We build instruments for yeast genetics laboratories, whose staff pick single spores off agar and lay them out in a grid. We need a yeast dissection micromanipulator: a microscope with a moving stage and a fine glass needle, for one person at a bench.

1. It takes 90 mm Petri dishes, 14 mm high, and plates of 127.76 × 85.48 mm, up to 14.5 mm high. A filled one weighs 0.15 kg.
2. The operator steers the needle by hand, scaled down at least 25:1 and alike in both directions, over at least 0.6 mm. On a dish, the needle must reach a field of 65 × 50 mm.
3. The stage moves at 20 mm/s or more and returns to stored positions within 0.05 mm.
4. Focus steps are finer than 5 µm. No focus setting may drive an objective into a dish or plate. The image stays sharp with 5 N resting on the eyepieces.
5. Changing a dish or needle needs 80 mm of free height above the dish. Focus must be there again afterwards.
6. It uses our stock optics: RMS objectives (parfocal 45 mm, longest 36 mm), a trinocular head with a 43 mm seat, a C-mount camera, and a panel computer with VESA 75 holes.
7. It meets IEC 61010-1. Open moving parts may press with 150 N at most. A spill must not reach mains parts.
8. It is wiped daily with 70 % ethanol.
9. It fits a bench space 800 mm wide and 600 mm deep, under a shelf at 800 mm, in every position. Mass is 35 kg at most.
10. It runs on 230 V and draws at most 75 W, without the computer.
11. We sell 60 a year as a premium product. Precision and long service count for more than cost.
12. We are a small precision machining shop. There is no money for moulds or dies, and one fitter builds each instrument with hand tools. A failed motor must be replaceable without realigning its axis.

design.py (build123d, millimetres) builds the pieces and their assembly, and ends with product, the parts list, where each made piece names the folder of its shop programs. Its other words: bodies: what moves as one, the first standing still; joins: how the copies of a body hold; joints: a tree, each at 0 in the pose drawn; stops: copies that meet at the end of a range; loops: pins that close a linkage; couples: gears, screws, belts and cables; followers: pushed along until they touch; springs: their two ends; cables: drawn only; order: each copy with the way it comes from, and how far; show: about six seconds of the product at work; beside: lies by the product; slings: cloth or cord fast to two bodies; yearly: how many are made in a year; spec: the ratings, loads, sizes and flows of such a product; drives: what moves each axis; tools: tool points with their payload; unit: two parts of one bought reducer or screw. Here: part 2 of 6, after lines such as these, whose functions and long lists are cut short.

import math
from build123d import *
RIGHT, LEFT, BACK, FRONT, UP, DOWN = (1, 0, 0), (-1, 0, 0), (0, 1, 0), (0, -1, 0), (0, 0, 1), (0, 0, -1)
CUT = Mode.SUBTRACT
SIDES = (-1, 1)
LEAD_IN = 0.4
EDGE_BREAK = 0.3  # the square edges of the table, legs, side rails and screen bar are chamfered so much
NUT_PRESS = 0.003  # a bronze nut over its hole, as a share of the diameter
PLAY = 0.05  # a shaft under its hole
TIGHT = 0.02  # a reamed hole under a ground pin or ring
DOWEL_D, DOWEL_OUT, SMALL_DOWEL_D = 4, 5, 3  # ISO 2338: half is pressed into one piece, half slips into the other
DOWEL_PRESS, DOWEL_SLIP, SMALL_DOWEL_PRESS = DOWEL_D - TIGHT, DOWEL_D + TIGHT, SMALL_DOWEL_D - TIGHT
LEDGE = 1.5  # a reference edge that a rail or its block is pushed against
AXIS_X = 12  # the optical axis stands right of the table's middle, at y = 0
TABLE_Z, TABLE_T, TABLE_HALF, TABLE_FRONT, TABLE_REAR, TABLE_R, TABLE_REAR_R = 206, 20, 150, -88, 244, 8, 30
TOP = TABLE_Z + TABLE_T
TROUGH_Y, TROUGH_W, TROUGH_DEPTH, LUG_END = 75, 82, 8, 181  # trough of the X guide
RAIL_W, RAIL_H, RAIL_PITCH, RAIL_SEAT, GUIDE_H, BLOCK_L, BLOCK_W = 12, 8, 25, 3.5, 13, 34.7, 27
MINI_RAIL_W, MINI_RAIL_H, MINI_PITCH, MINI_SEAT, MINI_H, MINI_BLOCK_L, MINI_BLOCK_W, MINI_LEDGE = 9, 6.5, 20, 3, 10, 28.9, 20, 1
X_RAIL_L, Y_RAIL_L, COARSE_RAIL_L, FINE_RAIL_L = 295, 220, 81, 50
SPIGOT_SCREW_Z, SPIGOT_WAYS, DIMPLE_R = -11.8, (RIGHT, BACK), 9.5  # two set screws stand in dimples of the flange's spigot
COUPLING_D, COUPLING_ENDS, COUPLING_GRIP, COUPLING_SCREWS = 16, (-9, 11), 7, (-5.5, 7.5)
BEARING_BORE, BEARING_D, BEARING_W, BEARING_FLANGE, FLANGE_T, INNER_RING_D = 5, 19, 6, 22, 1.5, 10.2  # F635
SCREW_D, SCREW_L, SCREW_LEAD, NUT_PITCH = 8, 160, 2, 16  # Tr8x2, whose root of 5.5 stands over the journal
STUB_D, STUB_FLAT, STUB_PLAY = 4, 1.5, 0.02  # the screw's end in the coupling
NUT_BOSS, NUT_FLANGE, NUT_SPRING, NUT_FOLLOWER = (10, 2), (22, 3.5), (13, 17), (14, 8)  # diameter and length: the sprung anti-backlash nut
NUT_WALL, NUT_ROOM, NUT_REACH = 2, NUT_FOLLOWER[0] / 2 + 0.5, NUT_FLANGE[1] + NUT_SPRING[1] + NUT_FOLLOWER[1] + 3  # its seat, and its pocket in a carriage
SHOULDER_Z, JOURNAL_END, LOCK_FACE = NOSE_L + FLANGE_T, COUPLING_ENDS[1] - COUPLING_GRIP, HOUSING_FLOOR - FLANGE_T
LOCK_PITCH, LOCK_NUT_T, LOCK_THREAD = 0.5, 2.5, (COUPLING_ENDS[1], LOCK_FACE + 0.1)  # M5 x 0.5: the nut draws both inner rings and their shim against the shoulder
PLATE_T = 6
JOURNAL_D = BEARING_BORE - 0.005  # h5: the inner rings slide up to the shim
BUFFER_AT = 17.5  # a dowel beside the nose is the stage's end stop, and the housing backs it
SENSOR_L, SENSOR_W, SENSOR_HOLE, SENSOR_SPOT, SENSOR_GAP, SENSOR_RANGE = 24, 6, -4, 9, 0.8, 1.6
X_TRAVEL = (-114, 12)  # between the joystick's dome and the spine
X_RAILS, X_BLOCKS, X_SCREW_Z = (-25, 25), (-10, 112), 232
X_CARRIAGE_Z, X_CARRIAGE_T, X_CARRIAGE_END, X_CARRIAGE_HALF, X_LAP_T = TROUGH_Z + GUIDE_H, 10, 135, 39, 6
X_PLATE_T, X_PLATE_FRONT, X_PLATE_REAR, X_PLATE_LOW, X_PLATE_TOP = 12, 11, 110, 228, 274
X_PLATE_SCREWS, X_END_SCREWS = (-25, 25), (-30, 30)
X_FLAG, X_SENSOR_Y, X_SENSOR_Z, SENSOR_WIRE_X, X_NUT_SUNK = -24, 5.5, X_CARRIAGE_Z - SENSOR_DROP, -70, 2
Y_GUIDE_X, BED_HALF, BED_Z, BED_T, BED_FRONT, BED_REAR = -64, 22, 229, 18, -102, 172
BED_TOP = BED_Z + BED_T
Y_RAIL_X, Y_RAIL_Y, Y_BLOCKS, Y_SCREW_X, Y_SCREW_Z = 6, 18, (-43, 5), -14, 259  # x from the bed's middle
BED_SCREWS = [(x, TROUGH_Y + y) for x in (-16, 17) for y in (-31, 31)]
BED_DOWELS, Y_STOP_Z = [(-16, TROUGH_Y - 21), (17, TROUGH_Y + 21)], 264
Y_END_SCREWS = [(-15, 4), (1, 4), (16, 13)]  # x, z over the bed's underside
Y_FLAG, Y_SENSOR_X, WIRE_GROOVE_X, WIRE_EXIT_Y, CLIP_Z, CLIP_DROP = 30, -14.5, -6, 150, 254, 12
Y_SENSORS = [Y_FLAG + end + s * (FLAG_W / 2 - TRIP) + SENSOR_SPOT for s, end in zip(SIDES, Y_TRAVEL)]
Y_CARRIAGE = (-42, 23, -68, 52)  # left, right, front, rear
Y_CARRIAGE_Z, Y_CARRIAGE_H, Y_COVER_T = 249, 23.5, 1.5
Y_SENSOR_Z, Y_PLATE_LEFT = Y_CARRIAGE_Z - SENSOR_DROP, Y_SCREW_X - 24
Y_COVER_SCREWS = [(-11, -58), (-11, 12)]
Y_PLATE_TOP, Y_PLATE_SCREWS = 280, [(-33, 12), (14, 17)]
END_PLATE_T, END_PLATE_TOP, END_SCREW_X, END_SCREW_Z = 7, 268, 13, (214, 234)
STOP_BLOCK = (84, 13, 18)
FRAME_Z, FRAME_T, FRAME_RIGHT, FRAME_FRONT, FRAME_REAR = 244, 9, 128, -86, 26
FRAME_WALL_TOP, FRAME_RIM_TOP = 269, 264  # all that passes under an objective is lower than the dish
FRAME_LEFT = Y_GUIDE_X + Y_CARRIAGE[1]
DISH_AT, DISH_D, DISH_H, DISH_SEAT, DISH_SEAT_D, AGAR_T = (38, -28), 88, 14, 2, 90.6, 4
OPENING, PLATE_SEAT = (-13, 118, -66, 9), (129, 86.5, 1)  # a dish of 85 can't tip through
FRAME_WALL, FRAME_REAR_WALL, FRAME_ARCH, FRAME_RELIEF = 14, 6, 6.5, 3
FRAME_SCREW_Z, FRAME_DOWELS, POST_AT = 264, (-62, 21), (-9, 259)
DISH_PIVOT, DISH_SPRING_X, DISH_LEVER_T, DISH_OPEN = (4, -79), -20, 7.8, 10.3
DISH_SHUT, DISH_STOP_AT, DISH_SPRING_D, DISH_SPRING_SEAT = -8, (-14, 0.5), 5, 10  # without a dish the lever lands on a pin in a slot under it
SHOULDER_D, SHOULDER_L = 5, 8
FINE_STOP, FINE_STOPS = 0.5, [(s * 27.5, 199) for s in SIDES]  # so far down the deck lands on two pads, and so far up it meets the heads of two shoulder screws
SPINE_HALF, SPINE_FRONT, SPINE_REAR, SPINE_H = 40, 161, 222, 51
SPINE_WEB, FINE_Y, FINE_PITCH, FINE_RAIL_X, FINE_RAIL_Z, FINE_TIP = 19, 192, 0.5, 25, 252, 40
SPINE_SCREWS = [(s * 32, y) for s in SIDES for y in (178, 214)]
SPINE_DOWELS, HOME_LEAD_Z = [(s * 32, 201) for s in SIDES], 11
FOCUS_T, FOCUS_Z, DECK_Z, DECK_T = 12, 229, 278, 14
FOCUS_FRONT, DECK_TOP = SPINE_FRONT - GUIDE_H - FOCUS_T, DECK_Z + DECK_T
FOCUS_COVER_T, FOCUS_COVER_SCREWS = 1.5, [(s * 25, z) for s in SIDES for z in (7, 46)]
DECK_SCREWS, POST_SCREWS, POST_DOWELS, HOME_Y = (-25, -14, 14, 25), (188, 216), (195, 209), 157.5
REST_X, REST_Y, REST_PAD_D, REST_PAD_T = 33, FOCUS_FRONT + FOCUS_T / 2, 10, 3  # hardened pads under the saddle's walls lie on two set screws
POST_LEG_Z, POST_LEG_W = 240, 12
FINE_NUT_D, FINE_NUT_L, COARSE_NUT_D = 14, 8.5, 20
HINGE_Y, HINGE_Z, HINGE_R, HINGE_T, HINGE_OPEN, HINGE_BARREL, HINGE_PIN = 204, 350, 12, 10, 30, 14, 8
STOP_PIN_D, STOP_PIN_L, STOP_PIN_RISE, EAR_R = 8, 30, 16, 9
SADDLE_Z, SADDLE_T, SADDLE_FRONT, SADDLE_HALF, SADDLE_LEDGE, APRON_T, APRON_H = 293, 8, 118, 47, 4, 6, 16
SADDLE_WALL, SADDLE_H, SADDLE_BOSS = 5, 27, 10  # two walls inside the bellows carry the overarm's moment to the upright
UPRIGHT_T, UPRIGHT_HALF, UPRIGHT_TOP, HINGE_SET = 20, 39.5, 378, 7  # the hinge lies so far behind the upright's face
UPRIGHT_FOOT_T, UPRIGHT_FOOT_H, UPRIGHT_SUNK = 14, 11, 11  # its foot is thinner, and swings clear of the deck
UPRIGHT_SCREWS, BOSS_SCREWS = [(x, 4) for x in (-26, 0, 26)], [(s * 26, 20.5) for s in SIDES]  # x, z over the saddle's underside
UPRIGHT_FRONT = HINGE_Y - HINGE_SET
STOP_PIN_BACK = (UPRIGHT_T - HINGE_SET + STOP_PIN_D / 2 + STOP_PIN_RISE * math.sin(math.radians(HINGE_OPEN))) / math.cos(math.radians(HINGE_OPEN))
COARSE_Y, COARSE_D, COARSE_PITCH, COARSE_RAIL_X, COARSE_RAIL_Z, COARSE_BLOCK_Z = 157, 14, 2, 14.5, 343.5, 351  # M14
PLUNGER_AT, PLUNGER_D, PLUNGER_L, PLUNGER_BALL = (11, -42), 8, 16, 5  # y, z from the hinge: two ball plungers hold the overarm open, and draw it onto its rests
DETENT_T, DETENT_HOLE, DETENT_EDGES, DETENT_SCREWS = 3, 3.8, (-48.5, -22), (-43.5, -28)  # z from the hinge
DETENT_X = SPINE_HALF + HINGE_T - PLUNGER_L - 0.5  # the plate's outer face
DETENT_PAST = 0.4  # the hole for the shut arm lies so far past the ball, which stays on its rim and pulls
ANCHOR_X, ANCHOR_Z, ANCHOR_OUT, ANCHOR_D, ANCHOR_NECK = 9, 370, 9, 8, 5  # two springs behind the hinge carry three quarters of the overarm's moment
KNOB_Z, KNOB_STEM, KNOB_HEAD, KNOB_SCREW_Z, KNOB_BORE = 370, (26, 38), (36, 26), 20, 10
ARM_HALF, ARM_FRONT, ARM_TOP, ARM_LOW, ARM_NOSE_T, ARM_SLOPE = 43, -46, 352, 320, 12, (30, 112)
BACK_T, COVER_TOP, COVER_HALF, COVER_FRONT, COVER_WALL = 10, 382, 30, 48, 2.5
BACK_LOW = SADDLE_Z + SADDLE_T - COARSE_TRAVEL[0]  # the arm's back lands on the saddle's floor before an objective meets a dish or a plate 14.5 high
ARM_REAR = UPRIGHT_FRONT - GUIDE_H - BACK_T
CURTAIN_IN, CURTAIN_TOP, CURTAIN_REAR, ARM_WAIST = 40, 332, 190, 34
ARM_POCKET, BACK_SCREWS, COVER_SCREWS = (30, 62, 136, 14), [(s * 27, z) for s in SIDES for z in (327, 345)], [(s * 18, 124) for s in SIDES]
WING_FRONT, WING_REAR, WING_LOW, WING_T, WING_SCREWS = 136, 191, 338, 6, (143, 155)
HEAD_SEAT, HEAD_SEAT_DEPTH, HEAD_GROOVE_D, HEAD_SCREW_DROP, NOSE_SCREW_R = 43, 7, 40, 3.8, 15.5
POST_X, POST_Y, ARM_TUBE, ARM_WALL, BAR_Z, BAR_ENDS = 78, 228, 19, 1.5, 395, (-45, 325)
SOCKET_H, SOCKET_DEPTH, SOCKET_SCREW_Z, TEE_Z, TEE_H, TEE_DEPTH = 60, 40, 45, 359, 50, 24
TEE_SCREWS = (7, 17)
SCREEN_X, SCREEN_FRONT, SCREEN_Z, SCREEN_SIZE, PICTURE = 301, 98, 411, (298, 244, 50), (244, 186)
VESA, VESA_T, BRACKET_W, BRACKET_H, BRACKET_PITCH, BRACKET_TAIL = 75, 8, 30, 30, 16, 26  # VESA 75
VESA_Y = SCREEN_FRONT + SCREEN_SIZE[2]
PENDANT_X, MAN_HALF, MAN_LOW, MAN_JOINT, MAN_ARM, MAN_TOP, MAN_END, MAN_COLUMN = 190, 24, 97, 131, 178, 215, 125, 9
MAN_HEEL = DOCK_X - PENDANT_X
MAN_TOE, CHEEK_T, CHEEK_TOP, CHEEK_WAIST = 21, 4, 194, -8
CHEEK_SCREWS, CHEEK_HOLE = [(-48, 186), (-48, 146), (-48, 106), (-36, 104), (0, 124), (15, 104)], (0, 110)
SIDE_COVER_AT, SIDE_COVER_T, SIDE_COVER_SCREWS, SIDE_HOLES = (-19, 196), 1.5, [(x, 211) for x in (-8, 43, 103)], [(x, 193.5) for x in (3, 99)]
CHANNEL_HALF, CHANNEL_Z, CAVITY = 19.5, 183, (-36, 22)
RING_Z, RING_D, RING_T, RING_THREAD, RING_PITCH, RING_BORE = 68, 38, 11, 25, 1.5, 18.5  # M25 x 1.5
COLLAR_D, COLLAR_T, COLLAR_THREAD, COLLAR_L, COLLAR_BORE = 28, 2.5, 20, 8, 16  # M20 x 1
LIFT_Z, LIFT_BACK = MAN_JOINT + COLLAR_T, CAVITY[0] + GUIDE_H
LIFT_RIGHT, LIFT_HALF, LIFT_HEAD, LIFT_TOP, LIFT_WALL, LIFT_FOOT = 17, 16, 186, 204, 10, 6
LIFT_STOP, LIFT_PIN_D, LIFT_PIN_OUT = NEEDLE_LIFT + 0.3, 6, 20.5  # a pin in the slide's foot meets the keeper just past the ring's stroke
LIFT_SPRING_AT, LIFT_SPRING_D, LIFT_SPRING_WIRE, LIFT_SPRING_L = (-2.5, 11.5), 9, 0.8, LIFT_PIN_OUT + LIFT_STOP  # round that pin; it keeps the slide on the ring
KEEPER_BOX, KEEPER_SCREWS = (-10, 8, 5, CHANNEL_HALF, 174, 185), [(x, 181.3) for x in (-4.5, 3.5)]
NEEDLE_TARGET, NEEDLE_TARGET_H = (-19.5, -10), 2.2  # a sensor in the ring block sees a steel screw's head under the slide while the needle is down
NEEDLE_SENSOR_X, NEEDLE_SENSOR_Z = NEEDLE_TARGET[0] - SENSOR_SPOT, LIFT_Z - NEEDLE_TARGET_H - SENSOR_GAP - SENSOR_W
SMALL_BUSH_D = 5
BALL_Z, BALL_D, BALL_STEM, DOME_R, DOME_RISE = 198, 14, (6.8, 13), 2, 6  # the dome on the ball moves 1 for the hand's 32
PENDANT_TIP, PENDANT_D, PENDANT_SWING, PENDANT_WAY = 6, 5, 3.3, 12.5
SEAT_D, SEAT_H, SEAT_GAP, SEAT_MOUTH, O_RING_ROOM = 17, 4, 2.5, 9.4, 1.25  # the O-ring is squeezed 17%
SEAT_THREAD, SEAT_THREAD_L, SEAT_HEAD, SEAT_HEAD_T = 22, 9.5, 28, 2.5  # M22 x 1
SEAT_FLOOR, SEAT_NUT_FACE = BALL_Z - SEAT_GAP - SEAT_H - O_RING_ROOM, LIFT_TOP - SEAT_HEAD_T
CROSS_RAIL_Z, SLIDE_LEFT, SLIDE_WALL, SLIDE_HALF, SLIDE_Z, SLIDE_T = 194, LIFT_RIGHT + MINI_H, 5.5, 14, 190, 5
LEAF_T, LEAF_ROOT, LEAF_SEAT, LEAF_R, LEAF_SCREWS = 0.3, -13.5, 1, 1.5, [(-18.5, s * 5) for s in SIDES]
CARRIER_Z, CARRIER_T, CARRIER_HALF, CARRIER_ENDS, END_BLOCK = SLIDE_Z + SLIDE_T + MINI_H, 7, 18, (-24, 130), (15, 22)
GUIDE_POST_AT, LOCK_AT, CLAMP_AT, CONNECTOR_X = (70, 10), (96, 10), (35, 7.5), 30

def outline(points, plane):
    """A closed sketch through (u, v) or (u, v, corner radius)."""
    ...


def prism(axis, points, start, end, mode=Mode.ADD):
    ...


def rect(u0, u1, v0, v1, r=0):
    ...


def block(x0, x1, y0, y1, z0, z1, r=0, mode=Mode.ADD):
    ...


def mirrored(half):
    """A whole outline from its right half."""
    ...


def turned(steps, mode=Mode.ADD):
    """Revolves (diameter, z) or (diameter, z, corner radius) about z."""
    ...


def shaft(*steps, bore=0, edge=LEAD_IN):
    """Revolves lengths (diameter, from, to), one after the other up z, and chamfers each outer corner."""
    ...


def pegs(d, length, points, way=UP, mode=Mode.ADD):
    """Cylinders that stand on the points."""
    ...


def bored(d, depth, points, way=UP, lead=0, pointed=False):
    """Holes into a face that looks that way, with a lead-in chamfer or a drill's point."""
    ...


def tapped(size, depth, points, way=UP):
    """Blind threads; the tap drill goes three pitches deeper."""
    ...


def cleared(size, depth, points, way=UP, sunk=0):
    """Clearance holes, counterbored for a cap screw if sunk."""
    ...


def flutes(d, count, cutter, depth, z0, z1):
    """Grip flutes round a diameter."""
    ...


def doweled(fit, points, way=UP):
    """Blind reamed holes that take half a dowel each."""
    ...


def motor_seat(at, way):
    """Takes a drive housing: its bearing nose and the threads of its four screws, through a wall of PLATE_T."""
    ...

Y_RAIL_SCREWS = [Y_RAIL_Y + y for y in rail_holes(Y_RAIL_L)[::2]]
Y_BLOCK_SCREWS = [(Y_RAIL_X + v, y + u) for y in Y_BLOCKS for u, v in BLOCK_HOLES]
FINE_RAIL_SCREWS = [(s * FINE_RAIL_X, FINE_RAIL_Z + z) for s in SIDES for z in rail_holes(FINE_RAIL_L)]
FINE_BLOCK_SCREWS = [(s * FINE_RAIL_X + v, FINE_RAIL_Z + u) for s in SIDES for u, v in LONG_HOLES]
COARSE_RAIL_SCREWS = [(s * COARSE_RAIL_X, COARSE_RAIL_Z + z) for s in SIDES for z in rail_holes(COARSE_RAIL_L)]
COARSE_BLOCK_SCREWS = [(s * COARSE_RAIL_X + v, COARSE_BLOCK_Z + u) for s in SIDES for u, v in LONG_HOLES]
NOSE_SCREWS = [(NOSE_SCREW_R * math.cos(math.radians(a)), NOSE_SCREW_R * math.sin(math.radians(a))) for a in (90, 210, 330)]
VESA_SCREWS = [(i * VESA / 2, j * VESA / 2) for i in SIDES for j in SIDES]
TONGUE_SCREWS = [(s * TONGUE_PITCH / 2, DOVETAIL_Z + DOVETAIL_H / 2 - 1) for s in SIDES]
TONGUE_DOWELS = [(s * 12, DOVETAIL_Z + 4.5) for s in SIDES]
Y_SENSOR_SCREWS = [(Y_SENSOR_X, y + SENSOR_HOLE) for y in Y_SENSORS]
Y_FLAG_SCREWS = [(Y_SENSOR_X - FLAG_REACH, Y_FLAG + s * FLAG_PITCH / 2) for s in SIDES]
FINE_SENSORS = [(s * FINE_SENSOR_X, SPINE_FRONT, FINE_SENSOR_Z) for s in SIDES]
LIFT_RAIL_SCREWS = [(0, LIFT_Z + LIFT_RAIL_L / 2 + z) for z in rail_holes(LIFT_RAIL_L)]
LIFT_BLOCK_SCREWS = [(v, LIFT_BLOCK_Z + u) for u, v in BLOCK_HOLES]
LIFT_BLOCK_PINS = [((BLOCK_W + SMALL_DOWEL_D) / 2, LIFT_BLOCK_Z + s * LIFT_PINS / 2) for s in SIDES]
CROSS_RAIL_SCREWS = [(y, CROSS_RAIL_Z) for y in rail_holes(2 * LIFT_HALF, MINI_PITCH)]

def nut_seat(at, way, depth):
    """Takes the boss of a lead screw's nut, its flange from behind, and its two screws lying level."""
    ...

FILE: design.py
def make_x_nut_plate():
    front, rear, low, top = X_PLATE_FRONT - TROUGH_Y, X_PLATE_REAR - TROUGH_Y, X_PLATE_LOW - X_SCREW_Z, X_PLATE_TOP - X_SCREW_Z
    with BuildPart() as plate:
        prism("x", [(front, low), (-13, low, 3.5), (-13, -13, 5), (13, -13, 5), (13, low, 3.5), (rear, low), (rear, top, 5), (front, top, 5)], 0, X_PLATE_T)
        bored(22.5, X_NUT_SUNK, [(X_PLATE_T, 0, 0)], RIGHT)
        nut_seat((X_PLATE_T - X_NUT_SUNK, 0, 0), RIGHT, X_PLATE_T - X_NUT_SUNK)
        cleared(4, X_PLATE_T, [(X_PLATE_T, y, X_CARRIAGE_Z + X_CARRIAGE_T / 2 - X_SCREW_Z) for y in X_PLATE_SCREWS], RIGHT, 4.2)
    return plate.part


# Y guide: x from the bed's middle

def make_y_bed():
    lap = X_CARRIAGE_Z + X_LAP_T - BED_Z
    with BuildPart() as bed:
        block(-BED_HALF, BED_HALF, BED_FRONT, BED_REAR, 0, BED_T)
        block(-BED_HALF, BED_HALF, TROUGH_Y - X_CARRIAGE_HALF - 0.5, TROUGH_Y + X_CARRIAGE_HALF + 0.5, 0, lap, mode=CUT)
        x, y = WIRE_GROOVE_X, WIRE_EXIT_Y  # groove for the sensors' leads
        prism("z", [(x - 3, Y_SENSORS[0], 2.8), (x + 3, Y_SENSORS[0], 2.8), (x + 3, y + 3, 12), (-BED_HALF, y + 3), (-BED_HALF, y - 3), (x - 3, y - 3, 6)], BED_T - 3, BED_T, CUT)
        block(-BED_HALF, x, y - 3, BED_REAR, BED_T - 1.5, BED_T, mode=CUT)  # under the drive's nose
        block(Y_RAIL_X - RAIL_W / 2 - 2.5, Y_RAIL_X - RAIL_W / 2, Y_RAIL_Y - Y_RAIL_L / 2, Y_RAIL_Y + Y_RAIL_L / 2, BED_T, BED_T + LEDGE)
        doweled(DOWEL_SLIP, [(*p, lap) for p in BED_DOWELS], DOWN)
        for middle in Y_SENSORS:  # wells that leave 3 on either side of each sensor, and more at its ends
            block(Y_SENSOR_X - SENSOR_W, Y_SENSOR_X + SENSOR_W, middle - SENSOR_L / 2 - 4, middle + SENSOR_L / 2 + 10, Y_SENSOR_Z - BED_Z, BED_T, 3.2, CUT)
        tapped(3, 6, [(Y_RAIL_X, y, BED_T) for y in Y_RAIL_SCREWS] + [(*p, Y_SENSOR_Z - BED_Z) for p in Y_SENSOR_SCREWS])
        cleared(3, BED_T, [(*p, BED_T) for p in BED_SCREWS], sunk=3.4)
        tapped(4, 11, [(s * END_SCREW_X, BED_FRONT, END_SCREW_Z[1] - BED_Z) for s in SIDES], FRONT)
        tapped(3, 8, [(x, BED_REAR, z) for x, z in Y_END_SCREWS], BACK)
    return bed.part


def make_y_end_plate():
    with BuildPart() as plate:
        prism("y", rect(-BED_HALF, BED_HALF, 0, END_PLATE_TOP - TABLE_Z, 4), -END_PLATE_T, 0)
        cleared(4, END_PLATE_T, [(s * END_SCREW_X, -END_PLATE_T, z - TABLE_Z) for s in SIDES for z in END_SCREW_Z], FRONT, 4.2)
        bored(DOWEL_PRESS, DOWEL_OUT, [(Y_RAIL_X, 0, Y_STOP_Z - TABLE_Z)], BACK, lead=0.3, pointed=True)  # for the front end stop
    return plate.part


def make_stop_block():
    """Runs 1 clear of the table's edge, where it lands if the Y guide's nose is knocked."""
    length, depth, high = STOP_BLOCK
    with BuildPart() as stop:
        prism("z", mirrored([(length / 2, 0, 6), (length / 2, depth)]), 0, high)
        bored(4, depth, [(s * END_SCREW_X, 0, END_SCREW_Z[0] - TABLE_Z) for s in SIDES], FRONT)
    return stop.part


def make_y_motor_plate():
    with BuildPart() as plate:
        prism("y", rect(Y_PLATE_LEFT, BED_HALF, 0, Y_SCREW_Z + 22 - BED_Z, 3), 0, PLATE_T)
        tapped(3, 7, [(Y_PLATE_LEFT, PLATE_T / 2, CLIP_Z - BED_Z)], LEFT)  # for the clip of the moving leads
        motor_seat((Y_SCREW_X, PLATE_T, Y_SCREW_Z - BED_Z), BACK)
        bored(DOWEL_PRESS, PLATE_T, [(Y_SCREW_X + BUFFER_AT, 0, Y_SCREW_Z - BED_Z)], FRONT, lead=0.3)
        cleared(3, PLATE_T, [(x, PLATE_T, z) for x, z in Y_END_SCREWS], BACK)
    return plate.part


def make_y_carriage():
    left, right, front, rear = Y_CARRIAGE
    seat, screw, pocket = BED_TOP + GUIDE_H - Y_CARRIAGE_Z, Y_SCREW_Z - Y_CARRIAGE_Z, rear + PLATE_T - NUT_WALL - NUT_REACH
    with BuildPart() as carriage:
        prism("z", [(left, front, 4), (right, front), (right, rear), (left, rear)], 0, Y_CARRIAGE_H)
        block(Y_SCREW_X - 6, Y_RAIL_X + BLOCK_W / 2, front, rear, 0, seat, mode=CUT)  # room for the screw and the guide, whose blocks lie against its right wall
        block(Y_SCREW_X - 6, Y_SCREW_X + 6, front, rear, seat, screw + 6, mode=CUT)
        prism("z", [(Y_SCREW_X - NUT_ROOM, rear), (Y_SCREW_X - NUT_ROOM, pocket, 3.2), (Y_SCREW_X + NUT_ROOM, pocket, 3.2), (Y_SCREW_X + NUT_ROOM, rear)], 0, screw + NUT_ROOM, CUT)  # room for the sprung nut
        cleared(3, Y_CARRIAGE_H - seat, [(*p, Y_CARRIAGE_H) for p in Y_BLOCK_SCREWS], sunk=7.5)
        tapped(3, 4.5, [(*p, Y_CARRIAGE_H) for p in Y_COVER_SCREWS])
        tapped(4, 11, [(x, rear, z) for x, z in Y_PLATE_SCREWS], BACK)
        tapped(3, 7, [(right, y, FRAME_SCREW_Z - Y_CARRIAGE_Z) for y in Y_BLOCKS], RIGHT)
        doweled(DOWEL_PRESS, [(right, y, FRAME_SCREW_Z - Y_CARRIAGE_Z) for y in FRAME_DOWELS], RIGHT)
        tapped(3, 6, [(*p, 0) for p in Y_FLAG_SCREWS], DOWN)
        bored(10, 1.5, [(left + 13, front, 14)], FRONT)
    return carriage.part


def make_y_cover():
    left, right, front, rear = Y_CARRIAGE
    with BuildPart() as cover:
        prism("z", [(left, front, 4), (right, front, 1), (right, rear, 1), (left, rear, 1)], 0, Y_COVER_T)
        cleared(3, Y_COVER_T, [(*p, Y_COVER_T) for p in Y_COVER_SCREWS])
    return cover.part


def make_y_nut_plate():
    left, right, top = Y_CARRIAGE[0], Y_CARRIAGE[1], Y_PLATE_TOP - Y_CARRIAGE_Z
    screw, mouth = Y_SCREW_Z - Y_CARRIAGE_Z, (NUT_FLANGE[0] + 0.5) / 2
    with BuildPart() as plate:
        prism("y", [(left, 0), (Y_RAIL_X - 7.5, 0), (Y_RAIL_X - 7.5, 7.5, 1.6), (Y_RAIL_X + 7.5, 7.5, 1.6), (Y_RAIL_X + 7.5, 0), (right, 0), (right, top, 6), (left, top, 6)], 0, PLATE_T)
        nut_seat((Y_SCREW_X, PLATE_T, screw), BACK, PLATE_T)
        block(Y_SCREW_X - mouth, Y_SCREW_X + mouth, 0, PLATE_T - NUT_WALL, 0, screw, mode=CUT)  # the flange's recess is open below
        cleared(4, PLATE_T, [(x, PLATE_T, z) for x, z in Y_PLATE_SCREWS], BACK, 4)
    return plate.part


def make_dish_frame():
    inner, front = FRAME_LEFT + FRAME_WALL, Y_CARRIAGE[2]
    w, d, drop = PLATE_SEAT
    middle = OPENING[1] + 1 - w / 2
    with BuildPart() as frame:
        prism("z", [(FRAME_LEFT, front), (inner, front, 3.5), (inner, FRAME_FRONT, 4), (FRAME_RIGHT, FRAME_FRONT, 8), (FRAME_RIGHT, FRAME_REAR), (FRAME_LEFT, FRAME_REAR)], 0, FRAME_T)
        prism("z", [(FRAME_LEFT, front), (inner + 12, front), (inner + 12, front + 12), (inner, front + 18, 6), (inner, FRAME_REAR - FRAME_REAR_WALL, 6), (FRAME_RIGHT, FRAME_REAR - FRAME_REAR_WALL), (FRAME_RIGHT, FRAME_REAR), (FRAME_LEFT, FRAME_REAR)], FRAME_T, FRAME_RIM_TOP - FRAME_Z)
        block(FRAME_LEFT, inner, front, FRAME_REAR, FRAME_T, FRAME_WALL_TOP - FRAME_Z)
        block(*OPENING, 0, FRAME_T, 6, CUT)
        block(middle - w / 2, middle + w / 2, DISH_AT[1] - d / 2, DISH_AT[1] + d / 2, FRAME_T - drop, FRAME_T, 3.2, CUT)
        bored(DISH_SEAT_D, DISH_SEAT, [(DISH_AT[0], DISH_AT[1] - (DISH_SEAT_D - DISH_D - PLAY) / 2, FRAME_T)])
        block(AXIS_X - X_TRAVEL[1] - 4, FRAME_RIGHT, FRAME_FRONT, FRAME_REAR, 0, FRAME_RELIEF, mode=CUT)  # clears the lowered needle over the whole travel
        block(OPENING[1] - 8, FRAME_RIGHT, FRAME_FRONT, FRAME_REAR - FRAME_REAR_WALL, 0, FRAME_ARCH, mode=CUT)  # the needle holder passes under here
        cleared(3, FRAME_WALL, [(FRAME_LEFT, y, FRAME_SCREW_Z - FRAME_Z) for y in Y_BLOCKS], LEFT)
        doweled(DOWEL_SLIP, [(FRAME_LEFT, y, FRAME_SCREW_Z - FRAME_Z) for y in FRAME_DOWELS], LEFT)
        bored(4, FRAME_T, [(*DISH_PIVOT, FRAME_T)])
        bored(SMALL_DOWEL_PRESS, FRAME_T, [Vector(*DISH_PIVOT) + DISH_STOP_AT], DOWN, lead=0.3)
        bored(DISH_SPRING_D + 1.2, DISH_SPRING_SEAT, [(DISH_SPRING_X, front, FRAME_T + DISH_LEVER_T / 2)], FRONT)
        bored(3, FRAME_REAR_WALL, [(POST_AT[0], FRAME_REAR, POST_AT[1] - FRAME_Z)], BACK)
    return frame.part


def make_dish_lever():
    """Its pad presses the dish against the rear of its seat; the origin is its pivot."""
    pad_x, pad_y, spring = DISH_AT[0] - DISH_PIVOT[0], DISH_AT[1] - DISH_D / 2 - DISH_PIVOT[1], DISH_SPRING_X - DISH_PIVOT[0]
    with BuildPart() as lever:
        prism("z", [(spring - 4.5, 6), (spring - 4.5, -6, 3), (pad_x - 14, -6, 25), (pad_x, -8, 30), (pad_x + 24, 0, 30), (pad_x + 60, 4, 3), (pad_x + 60, 13, 3), (pad_x + 24, 12, 12), (pad_x + 10, pad_y, 20), (pad_x - 10, pad_y, 20), (pad_x - 18, 6)], 0, DISH_LEVER_T)
        pegs(3.4, DISH_LEVER_T, [(spring + 4 * k, -7, 0) for k in range(5)], mode=CUT)  # ribs for the thumb
        bored(SHOULDER_D + 0.1, DISH_LEVER_T, [(0, 0, DISH_LEVER_T)])
        bored(DISH_SPRING_D + 0.3, 3, [(spring, 6, DISH_LEVER_T / 2)], BACK)
        shut = Vector(*DISH_STOP_AT).rotate(Axis.Z, DISH_SHUT)
        block(shut.X - 2, shut.X + 2, shut.Y - 6.5, shut.Y + SMALL_DOWEL_D / 2, 0, 3.5, 1.6, CUT)
    return lever.part


def make_dish_post():
    with BuildPart() as post:
        turned([(0, -5), (2.4, -5), (3, -4.7), (3, -1), (2.3, -1), (2.3, 0), (9, 0), (9, 5, 2), (0, 5)])
    return post.part


# Spine, focus and hinge: x from the optical axis

def make_spine():
    half = SPINE_HALF - 0.5  # the legs of the hinge posts pass it
    with BuildPart() as spine:
        block(-half, half, SPINE_FRONT, SPINE_REAR, 0, SPINE_H, 2)
        block(-22, 22, FINE_Y - 22, FINE_Y + 22, 0, SPINE_WEB, 5.5, CUT)
        block(-22, 22, FINE_Y - 22, FINE_Y + 22, SPINE_WEB + PLATE_T, SPINE_H, 5.5, CUT)
        motor_seat((0, FINE_Y, SPINE_WEB), DOWN)
        pegs(10, DECK_Z - FINE_STOP - TOP - SPINE_H, [(*p, SPINE_H) for p in FINE_STOPS])
        tapped(4, 7, [(*p, DECK_Z - FINE_STOP - TOP) for p in FINE_STOPS])
        tapped(5, 12, [(*p, 0) for p in SPINE_SCREWS], DOWN)
        tapped(3, 6, [(x, SPINE_FRONT, z - TOP) for x, z in FINE_RAIL_SCREWS] + [(x, y, z - SENSOR_HOLE - TOP) for x, y, z in FINE_SENSORS], FRONT)
        doweled(DOWEL_PRESS, [(*p, 0) for p in SPINE_DOWELS], DOWN)
        block(RAIL_W / 2 - FINE_RAIL_X, RAIL_W / 2 - FINE_RAIL_X + 3, SPINE_FRONT - LEDGE, SPINE_FRONT, 0, SPINE_H)
        block(-10, 10, SPINE_FRONT + 4, FINE_Y, 0, HOME_LEAD_Z + 4, 3.2, CUT)  # the sensors' leads go in above the reach of a spill
        bored(5.5, 4, [(x, y, HOME_LEAD_Z) for x, y, _ in FINE_SENSORS], FRONT, lead=0.5)
        bored(3.5, SPINE_REAR - FINE_Y, [(0, SPINE_REAR, SPINE_WEB + z) for z in (SPIGOT_SCREW_Z, COUPLING_SCREWS[0])], BACK)  # to the set screws that free the motor
        bored(3.5, half, [(-half, FINE_Y, SPINE_WEB + SPIGOT_SCREW_Z)], LEFT)
    return spine.part


def make_focus_plate():
    high = DECK_TOP - FOCUS_Z
    with BuildPart() as plate:
        block(-SPINE_HALF, SPINE_HALF, 0, FOCUS_T, 0, high)
        block(BLOCK_W / 2 - FINE_RAIL_X, BLOCK_W / 2 - FINE_RAIL_X + 3, FOCUS_T, FOCUS_T + LEDGE, 0, DECK_Z - 2 - FOCUS_Z)
        cleared(3, FOCUS_T, [(x, 0, z - FOCUS_Z) for x, z in FINE_BLOCK_SCREWS], FRONT, 5)
        cleared(4, FOCUS_T, [(x, 0, high - DECK_T / 2) for x in DECK_SCREWS], FRONT, 4.2)
        tapped(5, 10, [(s * REST_X, FOCUS_T / 2, high) for s in SIDES])
        tapped(3, 6, [(x, 0, z) for x, z in FOCUS_COVER_SCREWS], FRONT)
    return plate.part


def make_focus_cover():
    with BuildPart() as cover:
        block(-SPINE_HALF, SPINE_HALF, 0, DECK_TOP - FOCUS_Z, 0, FOCUS_COVER_T, 2)
        cleared(3, FOCUS_COVER_T, [(*p, FOCUS_COVER_T) for p in FOCUS_COVER_SCREWS])
    return cover.part

def make_focus_deck():
    front = FOCUS_FRONT + FOCUS_T
    with BuildPart() as deck:
        block(-SPINE_HALF, SPINE_HALF, front, SPINE_REAR, 0, DECK_T)
        bored(FINE_NUT_D, DECK_T, [(0, FINE_Y, 0)], DOWN, lead=LEAD_IN)
        bored(6, DECK_T, [(x, HOME_Y, 0) for x, *_ in FINE_SENSORS], DOWN)  # set screws are the sensors' targets
        cleared(SHOULDER_D, DECK_T, [(*p, DECK_T) for p in FINE_STOPS], sunk=DECK_T - SHOULDER_L + 2 * FINE_STOP)
        tapped(4, 10, [(x, front, DECK_T / 2) for x in DECK_SCREWS], FRONT)
        tapped(5, 10, [(s * ANCHOR_X, SPINE_REAR, DECK_T / 2) for s in SIDES], BACK)
        for s in SIDES:
            tapped(4, 12, [(s * SPINE_HALF, y, DECK_T / 2) for y in POST_SCREWS], (s, 0, 0))
            doweled(DOWEL_PRESS, [(s * SPINE_HALF, y, DECK_T / 2) for y in POST_DOWELS], (s, 0, 0))
    return deck.part


def journal(tip):
    """A screw as far as its tip: the coupling's end with its flat, the lock nut's thread, the bearings' seat, and the shoulder."""
    (start, end), relief, core, stub = LOCK_THREAD, LOCK_THREAD[1] + 0.9, BEARING_BORE - 0.7, STUB_D - STUB_PLAY
    turned([(0, JOURNAL_END), (stub - 2 * LEAD_IN, JOURNAL_END), (stub, JOURNAL_END + LEAD_IN), (stub, start), (BEARING_BORE, start + LOCK_PITCH), (BEARING_BORE, end), (core, end), (core, relief),
            (JOURNAL_D, relief), (JOURNAL_D, SHOULDER_Z), (SCREW_D, SHOULDER_Z), (SCREW_D, tip - LEAD_IN), (SCREW_D - 2 * LEAD_IN, tip), (0, tip)])
    block(STUB_FLAT, SCREW_D, -SCREW_D, SCREW_D, JOURNAL_END, COUPLING_SCREWS[1] + 2.5, mode=CUT)


def make_fine_screw():
    """M8 x 0.5."""
    with BuildPart() as screw:
        journal(FINE_TIP)
    return screw.part


def make_fine_nut():
    with BuildPart() as nut:
        shaft((20, -4, 0), (round(FINE_NUT_D * (1 + NUT_PRESS), 2), 0, FINE_NUT_L), bore=SCREW_D)
    return nut.part


def make_hinge_post():
    """Its origin is the hinge's axis."""
    low, ledge, rear, toe = DECK_Z - HINGE_Z, DECK_TOP - HINGE_Z, SPINE_REAR - HINGE_Y, POST_LEG_Z - HINGE_Z
    front, ear, top, slope = POST_SCREWS[0] - 6 - HINGE_Y, round(STOP_PIN_BACK) + EAR_R, STOP_PIN_RISE + EAR_R, round(HINGE_R * math.sqrt(2))
    with BuildPart() as post:
        prism("x", [(front, toe, 2), (front + POST_LEG_W, toe, 4), (rear, low, 8), (rear, rear - ear, 8), (ear, 0, 8), (ear, top, EAR_R), (top - slope, top, 8), (-HINGE_R, slope - HINGE_R, HINGE_R), (-HINGE_R, ledge, 3.2), (front, ledge)], -HINGE_T / 2, HINGE_T / 2)
        bored(HINGE_BARREL, HINGE_T, [(HINGE_T / 2, 0, 0)], RIGHT)
        bored(STOP_PIN_D - TIGHT, HINGE_T, [(HINGE_T / 2, STOP_PIN_BACK, STOP_PIN_RISE)], RIGHT, lead=LEAD_IN)
        cleared(4, HINGE_T, [(HINGE_T / 2, y - HINGE_Y, low + DECK_T / 2) for y in POST_SCREWS], RIGHT)
        bored(DOWEL_SLIP, HINGE_T, [(HINGE_T / 2, y - HINGE_Y, low + DECK_T / 2) for y in POST_DOWELS], RIGHT)
        bored(PLUNGER_D, HINGE_T, [(HINGE_T / 2, *PLUNGER_AT)], RIGHT)
    return post.part


def make_detent_plate():
    """The plunger's ball runs on it from the hole for the shut arm to the hole for the open one. Its origin is the hinge's axis."""
    (low, top), ball, front = DETENT_EDGES, Vector(*PLUNGER_AT), 0.5 - HINGE_SET
    holes = [ball.rotate(Axis.Z, angle) for angle in (-math.degrees(DETENT_PAST / ball.length), HINGE_OPEN)]
    with BuildPart() as plate:
        prism("z", [(front, low, 1), (18, low, 10), (37, -34, 5), (37, top, 3), (front, top, 1)], 0, DETENT_T)
        bored(DETENT_HOLE, DETENT_T, [(hole.X, hole.Y, DETENT_T) for hole in holes])
        cleared(4, DETENT_T, [(0, z, DETENT_T) for z in DETENT_SCREWS])
    return plate.part


def make_saddle():
    """A tray: the overarm comes down between its walls, and its apron closes the front."""
    inside, rail = UPRIGHT_HALF - SADDLE_WALL, RAIL_W / 2 + 1
    boss, notch = UPRIGHT_FRONT - SADDLE_BOSS, ARM_REAR + BACK_T - 3
    with BuildPart() as saddle:
        prism("z", mirrored([(SADDLE_HALF, SADDLE_FRONT, 3), (SADDLE_HALF, CURTAIN_REAR), (UPRIGHT_HALF, CURTAIN_REAR, 1.6), (UPRIGHT_HALF, UPRIGHT_FRONT)]), 0, SADDLE_LEDGE)  # its inside corners clear the hinge posts
        block(-UPRIGHT_HALF, UPRIGHT_HALF, SADDLE_FRONT, UPRIGHT_FRONT, 0, SADDLE_H)
        prism("z", mirrored([(inside, SADDLE_FRONT + APRON_T, 3.2), (inside, boss, 3.2), (COARSE_RAIL_X + rail, boss), (COARSE_RAIL_X + rail, UPRIGHT_FRONT)]), SADDLE_T, SADDLE_H, CUT)
        block(-inside, inside, SADDLE_FRONT, boss - 10, APRON_H, SADDLE_H, mode=CUT)
        block(-9, 9, COARSE_Y - 27, COARSE_Y + 9, 0, 3, 8.5, CUT)  # the E-clip is laid in here and pushed on from the front
        for x in (s * COARSE_RAIL_X for s in SIDES):  # the rails come down into these notches
            prism("z", [(x - rail, UPRIGHT_FRONT), (x - rail, notch, 3.2), (x + rail, notch, 3.2), (x + rail, UPRIGHT_FRONT)], 0, SADDLE_T, CUT)
        bored(12, SADDLE_T, [(0, COARSE_Y, SADDLE_T)], lead=LEAD_IN)
        bored(REST_PAD_D - TIGHT, REST_PAD_T, [(s * REST_X, REST_Y, 0) for s in SIDES], DOWN, lead=0.3)
        tapped(4, 13, [(x, UPRIGHT_FRONT, z) for x, z in UPRIGHT_SCREWS], BACK)
        bored(4, SADDLE_BOSS, [(x, UPRIGHT_FRONT, z) for x, z in BOSS_SCREWS], BACK)
    return saddle.part


def make_upright():
    hinge, seat, high = HINGE_Z - SADDLE_Z, DETENT_X - DETENT_T, UPRIGHT_TOP - SADDLE_Z
    low, top = (hinge + z + s * 0.2 for s, z in zip(SIDES, DETENT_EDGES))
    with BuildPart() as upright:
        block(-UPRIGHT_HALF, UPRIGHT_HALF, 0, UPRIGHT_T, 0, high)
        block(-UPRIGHT_HALF, UPRIGHT_HALF, UPRIGHT_FOOT_T, UPRIGHT_T, 0, UPRIGHT_FOOT_H, mode=CUT)
        block(COARSE_RAIL_X + BLOCK_W / 2, UPRIGHT_HALF, -LEDGE, 0, top, high)
        cleared(3, UPRIGHT_T, [(x, UPRIGHT_T, z - SADDLE_Z) for x, z in COARSE_BLOCK_SCREWS], BACK, UPRIGHT_SUNK)
        cleared(4, UPRIGHT_T, [(x, UPRIGHT_T, z) for x, z in UPRIGHT_SCREWS + BOSS_SCREWS], BACK)
        tapped(5, 10, [(s * ANCHOR_X, UPRIGHT_T, ANCHOR_Z - SADDLE_Z) for s in SIDES], BACK)
        for s in SIDES:
            bored(HINGE_PIN, 10, [(s * UPRIGHT_HALF, HINGE_SET, hinge)], (s, 0, 0), lead=LEAD_IN)
            block(*sorted((s * seat, s * UPRIGHT_HALF)), 0, UPRIGHT_T, low, top, mode=CUT)
            tapped(4, 9, [(s * seat, HINGE_SET, hinge + z) for z in DETENT_SCREWS], (s, 0, 0))
    return upright.part


def make_coarse_screw():
    """Stands on its shoulder at z = 0."""
    knob = KNOB_Z - SADDLE_Z - SADDLE_T - 1.5
    with BuildPart() as screw:
        shaft((8 - PLAY, -9, -7.35), (6, -7.35, -6.6), (8 - PLAY, -6.6, 0), (COARSE_D, 0, knob), (KNOB_BORE - PLAY, knob, knob + 26))
        block(-3.5, 3.5, KNOB_BORE / 2 - 1, KNOB_BORE, knob + KNOB_SCREW_Z - 4, knob + KNOB_SCREW_Z + 4, mode=CUT)
    return screw.part


def make_coarse_nut():
    with BuildPart() as nut:
        shaft((28, -4, 0), (round(COARSE_NUT_D * (1 + NUT_PRESS), 2), 0, 18), bore=COARSE_D)
    return nut.part


def make_coarse_knob():
    (stem_d, stem_h), (head_d, head_h) = KNOB_STEM, KNOB_HEAD
    with BuildPart() as knob:
        shaft((stem_d, 0, stem_h), (head_d, stem_h, stem_h + head_h), edge=1)
        bored(KNOB_BORE, 29, [(0, 0, 0)], DOWN, lead=LEAD_IN, pointed=True)
        bored(4, stem_d / 2, [(0, stem_d / 2, KNOB_SCREW_Z)], BACK)
    return knob.part


def make_overarm():
    high, nose = ARM_TOP - ARM_LOW, ARM_TOP - ARM_LOW - ARM_NOSE_T
    half, y0, y1, deep = ARM_POCKET
    with BuildPart() as arm:
        prism("z", mirrored([(ARM_HALF, ARM_FRONT, 25), (ARM_HALF, ARM_REAR)]), 0, high)
        prism("x", [(ARM_FRONT, 0), (ARM_SLOPE[1], 0), (ARM_SLOPE[0], nose, 30), (ARM_FRONT, nose)], -ARM_HALF, ARM_HALF, CUT)
        for s in SIDES:
            prism("z", [(s * ARM_WAIST, SADDLE_FRONT - 9, 5.5), (s * ARM_HALF * 2, SADDLE_FRONT - 9), (s * ARM_HALF * 2, ARM_REAR), (s * ARM_WAIST, ARM_REAR)], 0, CURTAIN_TOP - ARM_LOW, CUT)
            tapped(3, 6, [(s * ARM_HALF, y, WING_LOW + 6 - ARM_LOW) for y in WING_SCREWS], (s, 0, 0))
        block(-half, half, y0, y1, high - deep, high, 9, CUT)
        bored(HEAD_SEAT, HEAD_SEAT_DEPTH, [(0, 0, high)], lead=LEAD_IN)
        bored(20, ARM_NOSE_T, [(0, 0, high)])
        cleared(3, ARM_NOSE_T - HEAD_SEAT_DEPTH, [(*p, high - HEAD_SEAT_DEPTH) for p in NOSE_SCREWS], sunk=3.1)
        bored(4, 14, [(ARM_HALF, 0, high - HEAD_SCREW_DROP)], RIGHT)
        bored(3.3, ARM_HALF - 15, [(ARM_HALF, 0, high - HEAD_SCREW_DROP)], RIGHT)
        bored(COARSE_NUT_D, high, [(0, COARSE_Y, 0)], DOWN, lead=LEAD_IN)
        bored(KNOB_STEM[0] + 3, 8, [(0, COARSE_Y, high)])  # room for the knob at the top of the travel
        cleared(3, high - deep, [(*p, 0) for p in COVER_SCREWS], DOWN, high - deep - 4)
        tapped(5, 13, [(x, ARM_REAR, z - ARM_LOW) for x, z in BACK_SCREWS], BACK)
    return arm.part


def make_arm_back():
    with BuildPart() as back:
        prism("y", mirrored([(ARM_WAIST, 0), (ARM_WAIST, CURTAIN_TOP - BACK_LOW, 1.6), (ARM_HALF, CURTAIN_TOP - BACK_LOW), (ARM_HALF, ARM_TOP + 6 - BACK_LOW), (COVER_HALF, COVER_TOP - BACK_LOW, 3)]), 0, BACK_T)
        block(RAIL_W / 2 - COARSE_RAIL_X, COARSE_RAIL_X - RAIL_W / 2, BACK_T, BACK_T + LEDGE, 0, COVER_TOP - BACK_LOW)  # both rails lie against this rib
        cleared(5, BACK_T, [(x, BACK_T, z - BACK_LOW) for x, z in BACK_SCREWS], BACK, 5.2)
        bored(3, BACK_T, [(x, BACK_T, z - BACK_LOW) for x, z in COARSE_RAIL_SCREWS], BACK)
    return back.part


def make_arm_cover():
    high, wall = COVER_TOP - ARM_TOP, COVER_WALL
    with BuildPart() as cover:
        for inset, mode in ((0, Mode.ADD), (wall, CUT)):
            rear = ARM_REAR - 0.3 - inset
            rings = [(0, ARM_HALF - inset, COVER_FRONT + inset), (6 - inset / 4, ARM_HALF - inset, COVER_FRONT + inset), (high - inset, COVER_HALF - inset * 0.6, COVER_FRONT + 8 + inset * 0.7)]
            loft([outline(rect(-half, half, front, rear + inset * 1.2), Plane.XY.offset(z)) for z, half, front in rings], ruled=True, mode=mode)
        pegs(9, high - 1 + ARM_POCKET[3], [(*p, -ARM_POCKET[3]) for p in COVER_SCREWS])
        bored(2.3, 12, [(*p, -ARM_POCKET[3]) for p in COVER_SCREWS], DOWN)
        bored(KNOB_STEM[0] + 3, wall + 1, [(0, COARSE_Y, high)])
    return cover.part


def make_arm_wing():
    with BuildPart() as wing:
        prism("z", rect(WING_FRONT, WING_REAR, 0, COVER_TOP - WING_LOW, 3), 0, WING_T)
        cleared(3, WING_T, [(y, 6, WING_T) for y in WING_SCREWS])
    return wing.part


# Screen arm

def make_post_socket():
    with BuildPart() as socket:
        shaft((32, 0, 52), (24, 52, SOCKET_H), edge=1)
        bored(ARM_TUBE + 0.2, SOCKET_DEPTH, [(0, 0, SOCKET_H)], lead=LEAD_IN)
        bored(8, SOCKET_H - SOCKET_DEPTH, [(0, 0, 0)], DOWN)
        bored(6, 16, [(0, -16, SOCKET_SCREW_Z)], FRONT)
    return socket.part


def make_tube(length):
    with BuildPart() as tube:
        pegs(ARM_TUBE, length, [(0, 0, 0)])
        bored(ARM_TUBE - 2 * ARM_WALL, length, [(0, 0, length)])
    return tube.part


def make_screen_post():
    with BuildPart() as post:
        add(make_tube(TEE_Z + TEE_DEPTH - TOP - SOCKET_H + SOCKET_DEPTH))
        bored(5, ARM_TUBE / 2, [(0, -ARM_TUBE / 2, SOCKET_SCREW_Z - SOCKET_H + SOCKET_DEPTH)], FRONT)  # the thumb screw's pin keeps it in
    return post.part


def make_screen_bar():
    with BuildPart() as bar:
        shaft((ARM_TUBE, 0, BAR_ENDS[1] - BAR_ENDS[0]), bore=ARM_TUBE - 2 * ARM_WALL, edge=EDGE_BREAK)
        bored(5, ARM_TUBE / 2, [(-ARM_TUBE / 2, 0, POST_X - BAR_ENDS[0])], LEFT)  # the lever's pin keeps it from turning
    return bar.part


def make_tee_clamp():
    with BuildPart() as tee:
        turned([(0, 0), (28, 0), (30, 1), (30, TEE_H, 5), (0, TEE_H)])
        bored(ARM_TUBE + 0.2, TEE_DEPTH, [(0, 0, 0)], DOWN, lead=LEAD_IN)
        bored(ARM_TUBE + 0.2, 30, [(15, 0, BAR_Z - TEE_Z)], RIGHT)
        bored(6, 15, [(0, -15, BAR_Z - TEE_Z)], FRONT)
        bored(6, 15, [(0, 15, z) for z in TEE_SCREWS], BACK)
    return tee.part


def make_screen_bracket():
    """Its origin is the bar's axis."""
    front, half = VESA_Y + VESA_T - POST_Y, BRACKET_H / 2
    with BuildPart() as bracket:
        prism("x", [(front, -half), (BRACKET_TAIL, -half, 2), (BRACKET_TAIL, half, 2), (front, half)], -BRACKET_W / 2, BRACKET_W / 2)
        bored(ARM_TUBE + 0.05, BRACKET_W, [(BRACKET_W / 2, 0, 0)], RIGHT, lead=LEAD_IN)
        block(-BRACKET_W / 2, BRACKET_W / 2, 0, BRACKET_TAIL, -1, 1, mode=CUT)
        cleared(5, half, [(0, BRACKET_TAIL - 9, half)], sunk=5.5)
        bored(5, half, [(0, BRACKET_TAIL - 9, -half)], DOWN)
        tapped(5, 11, [(0, front, s * BRACKET_PITCH / 2) for s in SIDES], FRONT)
    return bracket.part


def make_vesa_plate():
    half = VESA / 2 + 8
    with BuildPart() as plate:
        prism("y", rect(-half, half, -half, half, 8), 0, VESA_T)
        cleared(4, VESA_T, [(x, 0, z) for x, z in VESA_SCREWS], FRONT)
        cleared(5, VESA_T, [(0, 0, BAR_Z - SCREEN_Z + s * BRACKET_PITCH / 2) for s in SIDES], FRONT, 5.2)
    return plate.part


# Needle manipulator: x from the pendant

def make_manipulator_body():
    arm, top, floor, heel = MAN_ARM - MAN_JOINT, MAN_TOP - MAN_JOINT, CHANNEL_Z - MAN_JOINT, TABLE_Z - 2 - MAN_JOINT
    edge, wall, side = TABLE_HALF + 2 - PENDANT_X, CAVITY[0] - MAN_HEEL, MAN_HALF - CHANNEL_HALF
    with BuildPart() as body:
        prism("y", [(MAN_HEEL, 0), (MAN_COLUMN, 0), (MAN_COLUMN, arm, 11), (MAN_END, arm, 12), (MAN_END, top, 10), (edge, top, 1), (edge, heel), (MAN_HEEL, heel)], -MAN_HALF, MAN_HALF)
        block(CAVITY[0], MAN_END - 5, -CHANNEL_HALF, CHANNEL_HALF, floor, top, 5.5, CUT)
        block(MAN_END - 12, MAN_END, -CHANNEL_HALF, CHANNEL_HALF, CARRIER_Z - 1 - MAN_JOINT, top, mode=CUT)
        block(*CAVITY, -CHANNEL_HALF, CHANNEL_HALF, 0, floor, 5.5, CUT)
        bored(5, floor - arm, [(CONNECTOR_X, 0, floor)])
        cleared(3, wall, [(MAN_HEEL, y, z - MAN_JOINT) for y, z in LIFT_BLOCK_SCREWS], LEFT, 3.2)
        bored(SMALL_DOWEL_PRESS, wall + 1, [(MAN_HEEL, y, z - MAN_JOINT) for y, z in LIFT_BLOCK_PINS], LEFT, lead=0.3)
        tapped(4, 11, [(MAN_HEEL, y, z - MAN_JOINT) for y, z in TONGUE_SCREWS], LEFT)
        doweled(DOWEL_SLIP, [(MAN_HEEL, y, z - MAN_JOINT) for y, z in TONGUE_DOWELS], LEFT)
        cleared(3, side, [(x, MAN_HALF, z - MAN_JOINT) for x, z in KEEPER_SCREWS], BACK)
        for s in SIDES:
            tapped(3, 7, [(x, s * MAN_HALF, z - MAN_JOINT) for x, z in CHEEK_SCREWS[:2]], (0, s, 0))
            bored(3, side, [(x, s * MAN_HALF, z - MAN_JOINT) for x, z in SIDE_COVER_SCREWS], (0, s, 0))
            bored(3.4, side, [(x, s * MAN_HALF, z - MAN_JOINT) for x, z in SIDE_HOLES], (0, s, 0))
    return body.part


def make_ring_block():
    high, y, seat = MAN_JOINT - MAN_LOW, NEEDLE_TARGET[1], NEEDLE_SENSOR_Z - MAN_LOW
    with BuildPart() as ring_block:
        prism("y", [(MAN_HEEL, 0, 5), (MAN_TOE, 0, 3), (MAN_TOE, high, 6), (MAN_HEEL, high)], -MAN_HALF, MAN_HALF)
        bored(RING_THREAD, high, [(0, 0, high)])
        block(NEEDLE_SENSOR_X - SENSOR_L / 2 - 6, NEEDLE_SENSOR_X + SENSOR_L / 2 + 3, y - SENSOR_W, y + SENSOR_W, seat, high, 3.2, CUT)  # a well that leaves 3 round the needle's sensor
        tapped(3, 6, [(NEEDLE_SENSOR_X - SENSOR_HOLE, y, seat)])
        bored(SMALL_BUSH_D, 12, [(MAN_HEEL, y, seat + SENSOR_W / 2)], LEFT, lead=LEAD_IN)
        for s in SIDES:
            tapped(3, 7, [(x, s * MAN_HALF, z - MAN_LOW) for x, z in CHEEK_SCREWS[2:]], (0, s, 0))
    return ring_block.part


def make_cheek():
    joint, top = MAN_JOINT + 2 - MAN_LOW, CHEEK_TOP - MAN_LOW
    with BuildPart() as cheek:
        prism("z", [(MAN_HEEL + 0.5, 0, 5), (MAN_TOE, 0, 3), (MAN_TOE, joint, 7), (CHEEK_WAIST, joint, 9), (CHEEK_WAIST, top, 16), (MAN_HEEL + 0.5, top, 3)], 0, CHEEK_T)
        cleared(3, CHEEK_T, [(x, z - MAN_LOW, CHEEK_T) for x, z in (*CHEEK_SCREWS, CHEEK_HOLE)])
    return cheek.part


def make_side_cover():
    left, low = SIDE_COVER_AT
    with BuildPart() as cover:
        prism("z", [(left, 0, 1), (MAN_END, 0, 1), (MAN_END, MAN_TOP - low, 10), (left, MAN_TOP - low, 1)], 0, SIDE_COVER_T)
        cleared(3, SIDE_COVER_T, [(x, z - low, SIDE_COVER_T) for x, z in SIDE_COVER_SCREWS])
    return cover.part


def make_lift_ring():
    """A hollow screw round the pendant; it only pushes the lift slide up, so its play and its turning don't reach the needle."""
    length, neck = MAN_JOINT - RING_Z, RING_T + 3
    with BuildPart() as ring:
        shaft((RING_D, 0, RING_T), (RING_THREAD - 2.4, RING_T, neck), (RING_THREAD, neck, length), bore=RING_BORE, edge=0.9)
        turned([(0, 0), (RING_BORE + 3, 0), (RING_BORE, 2 * RING_T), (0, 2 * RING_T)], CUT)
        bored(COLLAR_THREAD, COLLAR_L + 1.5, [(0, 0, length)])
        flutes(RING_D, 14, 5, 1, 0, RING_T)
    return ring.part


def make_ring_collar():
    """Carries the lift slide on grease, and lands on the ring block when the needle is down."""
    with BuildPart() as collar:
        shaft((COLLAR_THREAD, -COLLAR_L, -2), (COLLAR_THREAD - 1.6, -2, 0), (COLLAR_D, 0, COLLAR_T), bore=COLLAR_BORE, edge=0.3)
        bored(2.5, COLLAR_T, [(s * 11.5, 0, COLLAR_T) for s in SIDES])  # for a pin spanner
    return collar.part


def make_lift_slide():
    """Runs on a ball guide and doesn't turn; its head holds the pendant's ball, and its foot limits the swing."""
    top, head, throat, face = LIFT_TOP - LIFT_Z, LIFT_HEAD - LIFT_Z, LIFT_BACK + LIFT_WALL, SEAT_NUT_FACE - LIFT_Z
    with BuildPart() as slide:
        prism("y", [(LIFT_BACK, 0), (COLLAR_D / 2, 0), (COLLAR_D / 2, LIFT_FOOT), (throat, LIFT_FOOT, 5.5), (throat, head, 5.5), (LIFT_RIGHT, head), (LIFT_RIGHT, top), (LIFT_BACK, top)], -LIFT_HALF, LIFT_HALF)
        block(LIFT_BACK - LEDGE, LIFT_BACK, RAIL_W / 2, LIFT_HALF, 0, top)
        block(LIFT_RIGHT, LIFT_RIGHT + MINI_LEDGE, -LIFT_HALF, LIFT_HALF, head, CROSS_RAIL_Z - MINI_RAIL_W / 2 - LIFT_Z)
        bored(SEAT_HEAD + 0.5, SEAT_HEAD_T, [(0, 0, top)])
        bored(SEAT_THREAD, SEAT_THREAD_L, [(0, 0, face)])
        bored(SEAT_THREAD - 1, SEAT_NUT_FACE - SEAT_FLOOR, [(0, 0, face)])
        bored(PENDANT_WAY, top, [(0, 0, top)])
        bored(7.5, 3, [(*p, top) for p in LEAF_SCREWS])  # the heads of the leaf's screws stop the carrier here if it is knocked
        bored(LIFT_PIN_D - TIGHT, LIFT_FOOT, [(*LIFT_SPRING_AT, 0)], DOWN, lead=0.3)
        tapped(4, 11, [(*NEEDLE_TARGET, 0)], DOWN)
        tapped(3, 6, [(LIFT_BACK, y, z - LIFT_Z) for y, z in LIFT_RAIL_SCREWS], LEFT)
        tapped(3, 6, [(LIFT_RIGHT, y, z - LIFT_Z) for y, z in CROSS_RAIL_SCREWS], RIGHT)
    return slide.part


def make_lift_keeper():
    """Stands on the body's rear wall, in the lift slide's throat: the upper seat of the lift spring, and the slide's upper stop."""
    low = KEEPER_BOX[4]
    with BuildPart() as keeper:
        block(*KEEPER_BOX, 1)
        bored(LIFT_SPRING_D + 0.6, LIFT_Z + LIFT_FOOT + LIFT_SPRING_L - low, [(*LIFT_SPRING_AT, low)], DOWN, lead=LEAD_IN)
        tapped(3, 7, [(x, CHANNEL_HALF, z) for x, z in KEEPER_SCREWS], BACK)
    return keeper.part


SEAT_APEX = BALL_D / 2 * math.sqrt(2)  # of the 45 degree cones that touch the ball


def make_ball_seat():
    """The O-ring presses it against the ball; z = 0 is the ball's centre."""
    with BuildPart() as seat:
        turned([(SEAT_D - 0.1, SEAT_GAP), (SEAT_D - 0.1, SEAT_GAP + SEAT_H - 0.3), (SEAT_D - 0.7, SEAT_GAP + SEAT_H), (SEAT_MOUTH, SEAT_GAP + SEAT_H), (SEAT_MOUTH, SEAT_APEX - SEAT_MOUTH / 2), (2 * (SEAT_APEX - SEAT_GAP), SEAT_GAP)])
    return seat.part


def make_seat_nut():
    """Its cone is the pendant's fulcrum; z = 0 is the ball's centre."""
    low, face, top = SEAT_FLOOR + 0.5 - BALL_Z, SEAT_NUT_FACE - BALL_Z, LIFT_TOP - BALL_Z
    start, neck = face - SEAT_THREAD_L + 1.5, SEAT_THREAD - 1.6
    with BuildPart() as nut:
        shaft((neck, low, start), (SEAT_THREAD, start, face - 1.6), (neck, face - 1.6, face), (SEAT_HEAD, face, top), bore=SEAT_MOUTH, edge=0.3)
        turned([(0, low), (SEAT_D, low), (SEAT_D, SEAT_APEX - SEAT_D / 2), (0, SEAT_APEX)], CUT)
        bored(2.5, SEAT_HEAD_T, [(s * 11.7, 0, top) for s in SIDES])  # for a pin spanner
    return nut.part


def make_pendant_ball():
    with BuildPart() as ball:
        Sphere(BALL_D / 2)
        block(-BALL_D, BALL_D, -BALL_D, BALL_D, DOME_RISE, BALL_D, mode=CUT)
        with Locations((0, 0, DOME_RISE)):
            Sphere(DOME_R)
        block(-DOME_R, DOME_R, -DOME_R, DOME_R, DOME_RISE + DOME_R - 0.2, BALL_D, mode=CUT)
        pegs(*BALL_STEM, [(0, 0, 0)], DOWN)
        bored(PENDANT_D + 0.1, BALL_STEM[1], [(0, 0, -BALL_STEM[1])], DOWN, pointed=True)
    return ball.part


def make_pendant_rod():
    with BuildPart() as rod:
        pegs(PENDANT_D, BALL_Z - PENDANT_TIP, [(0, 0, 0)])
    return rod.part
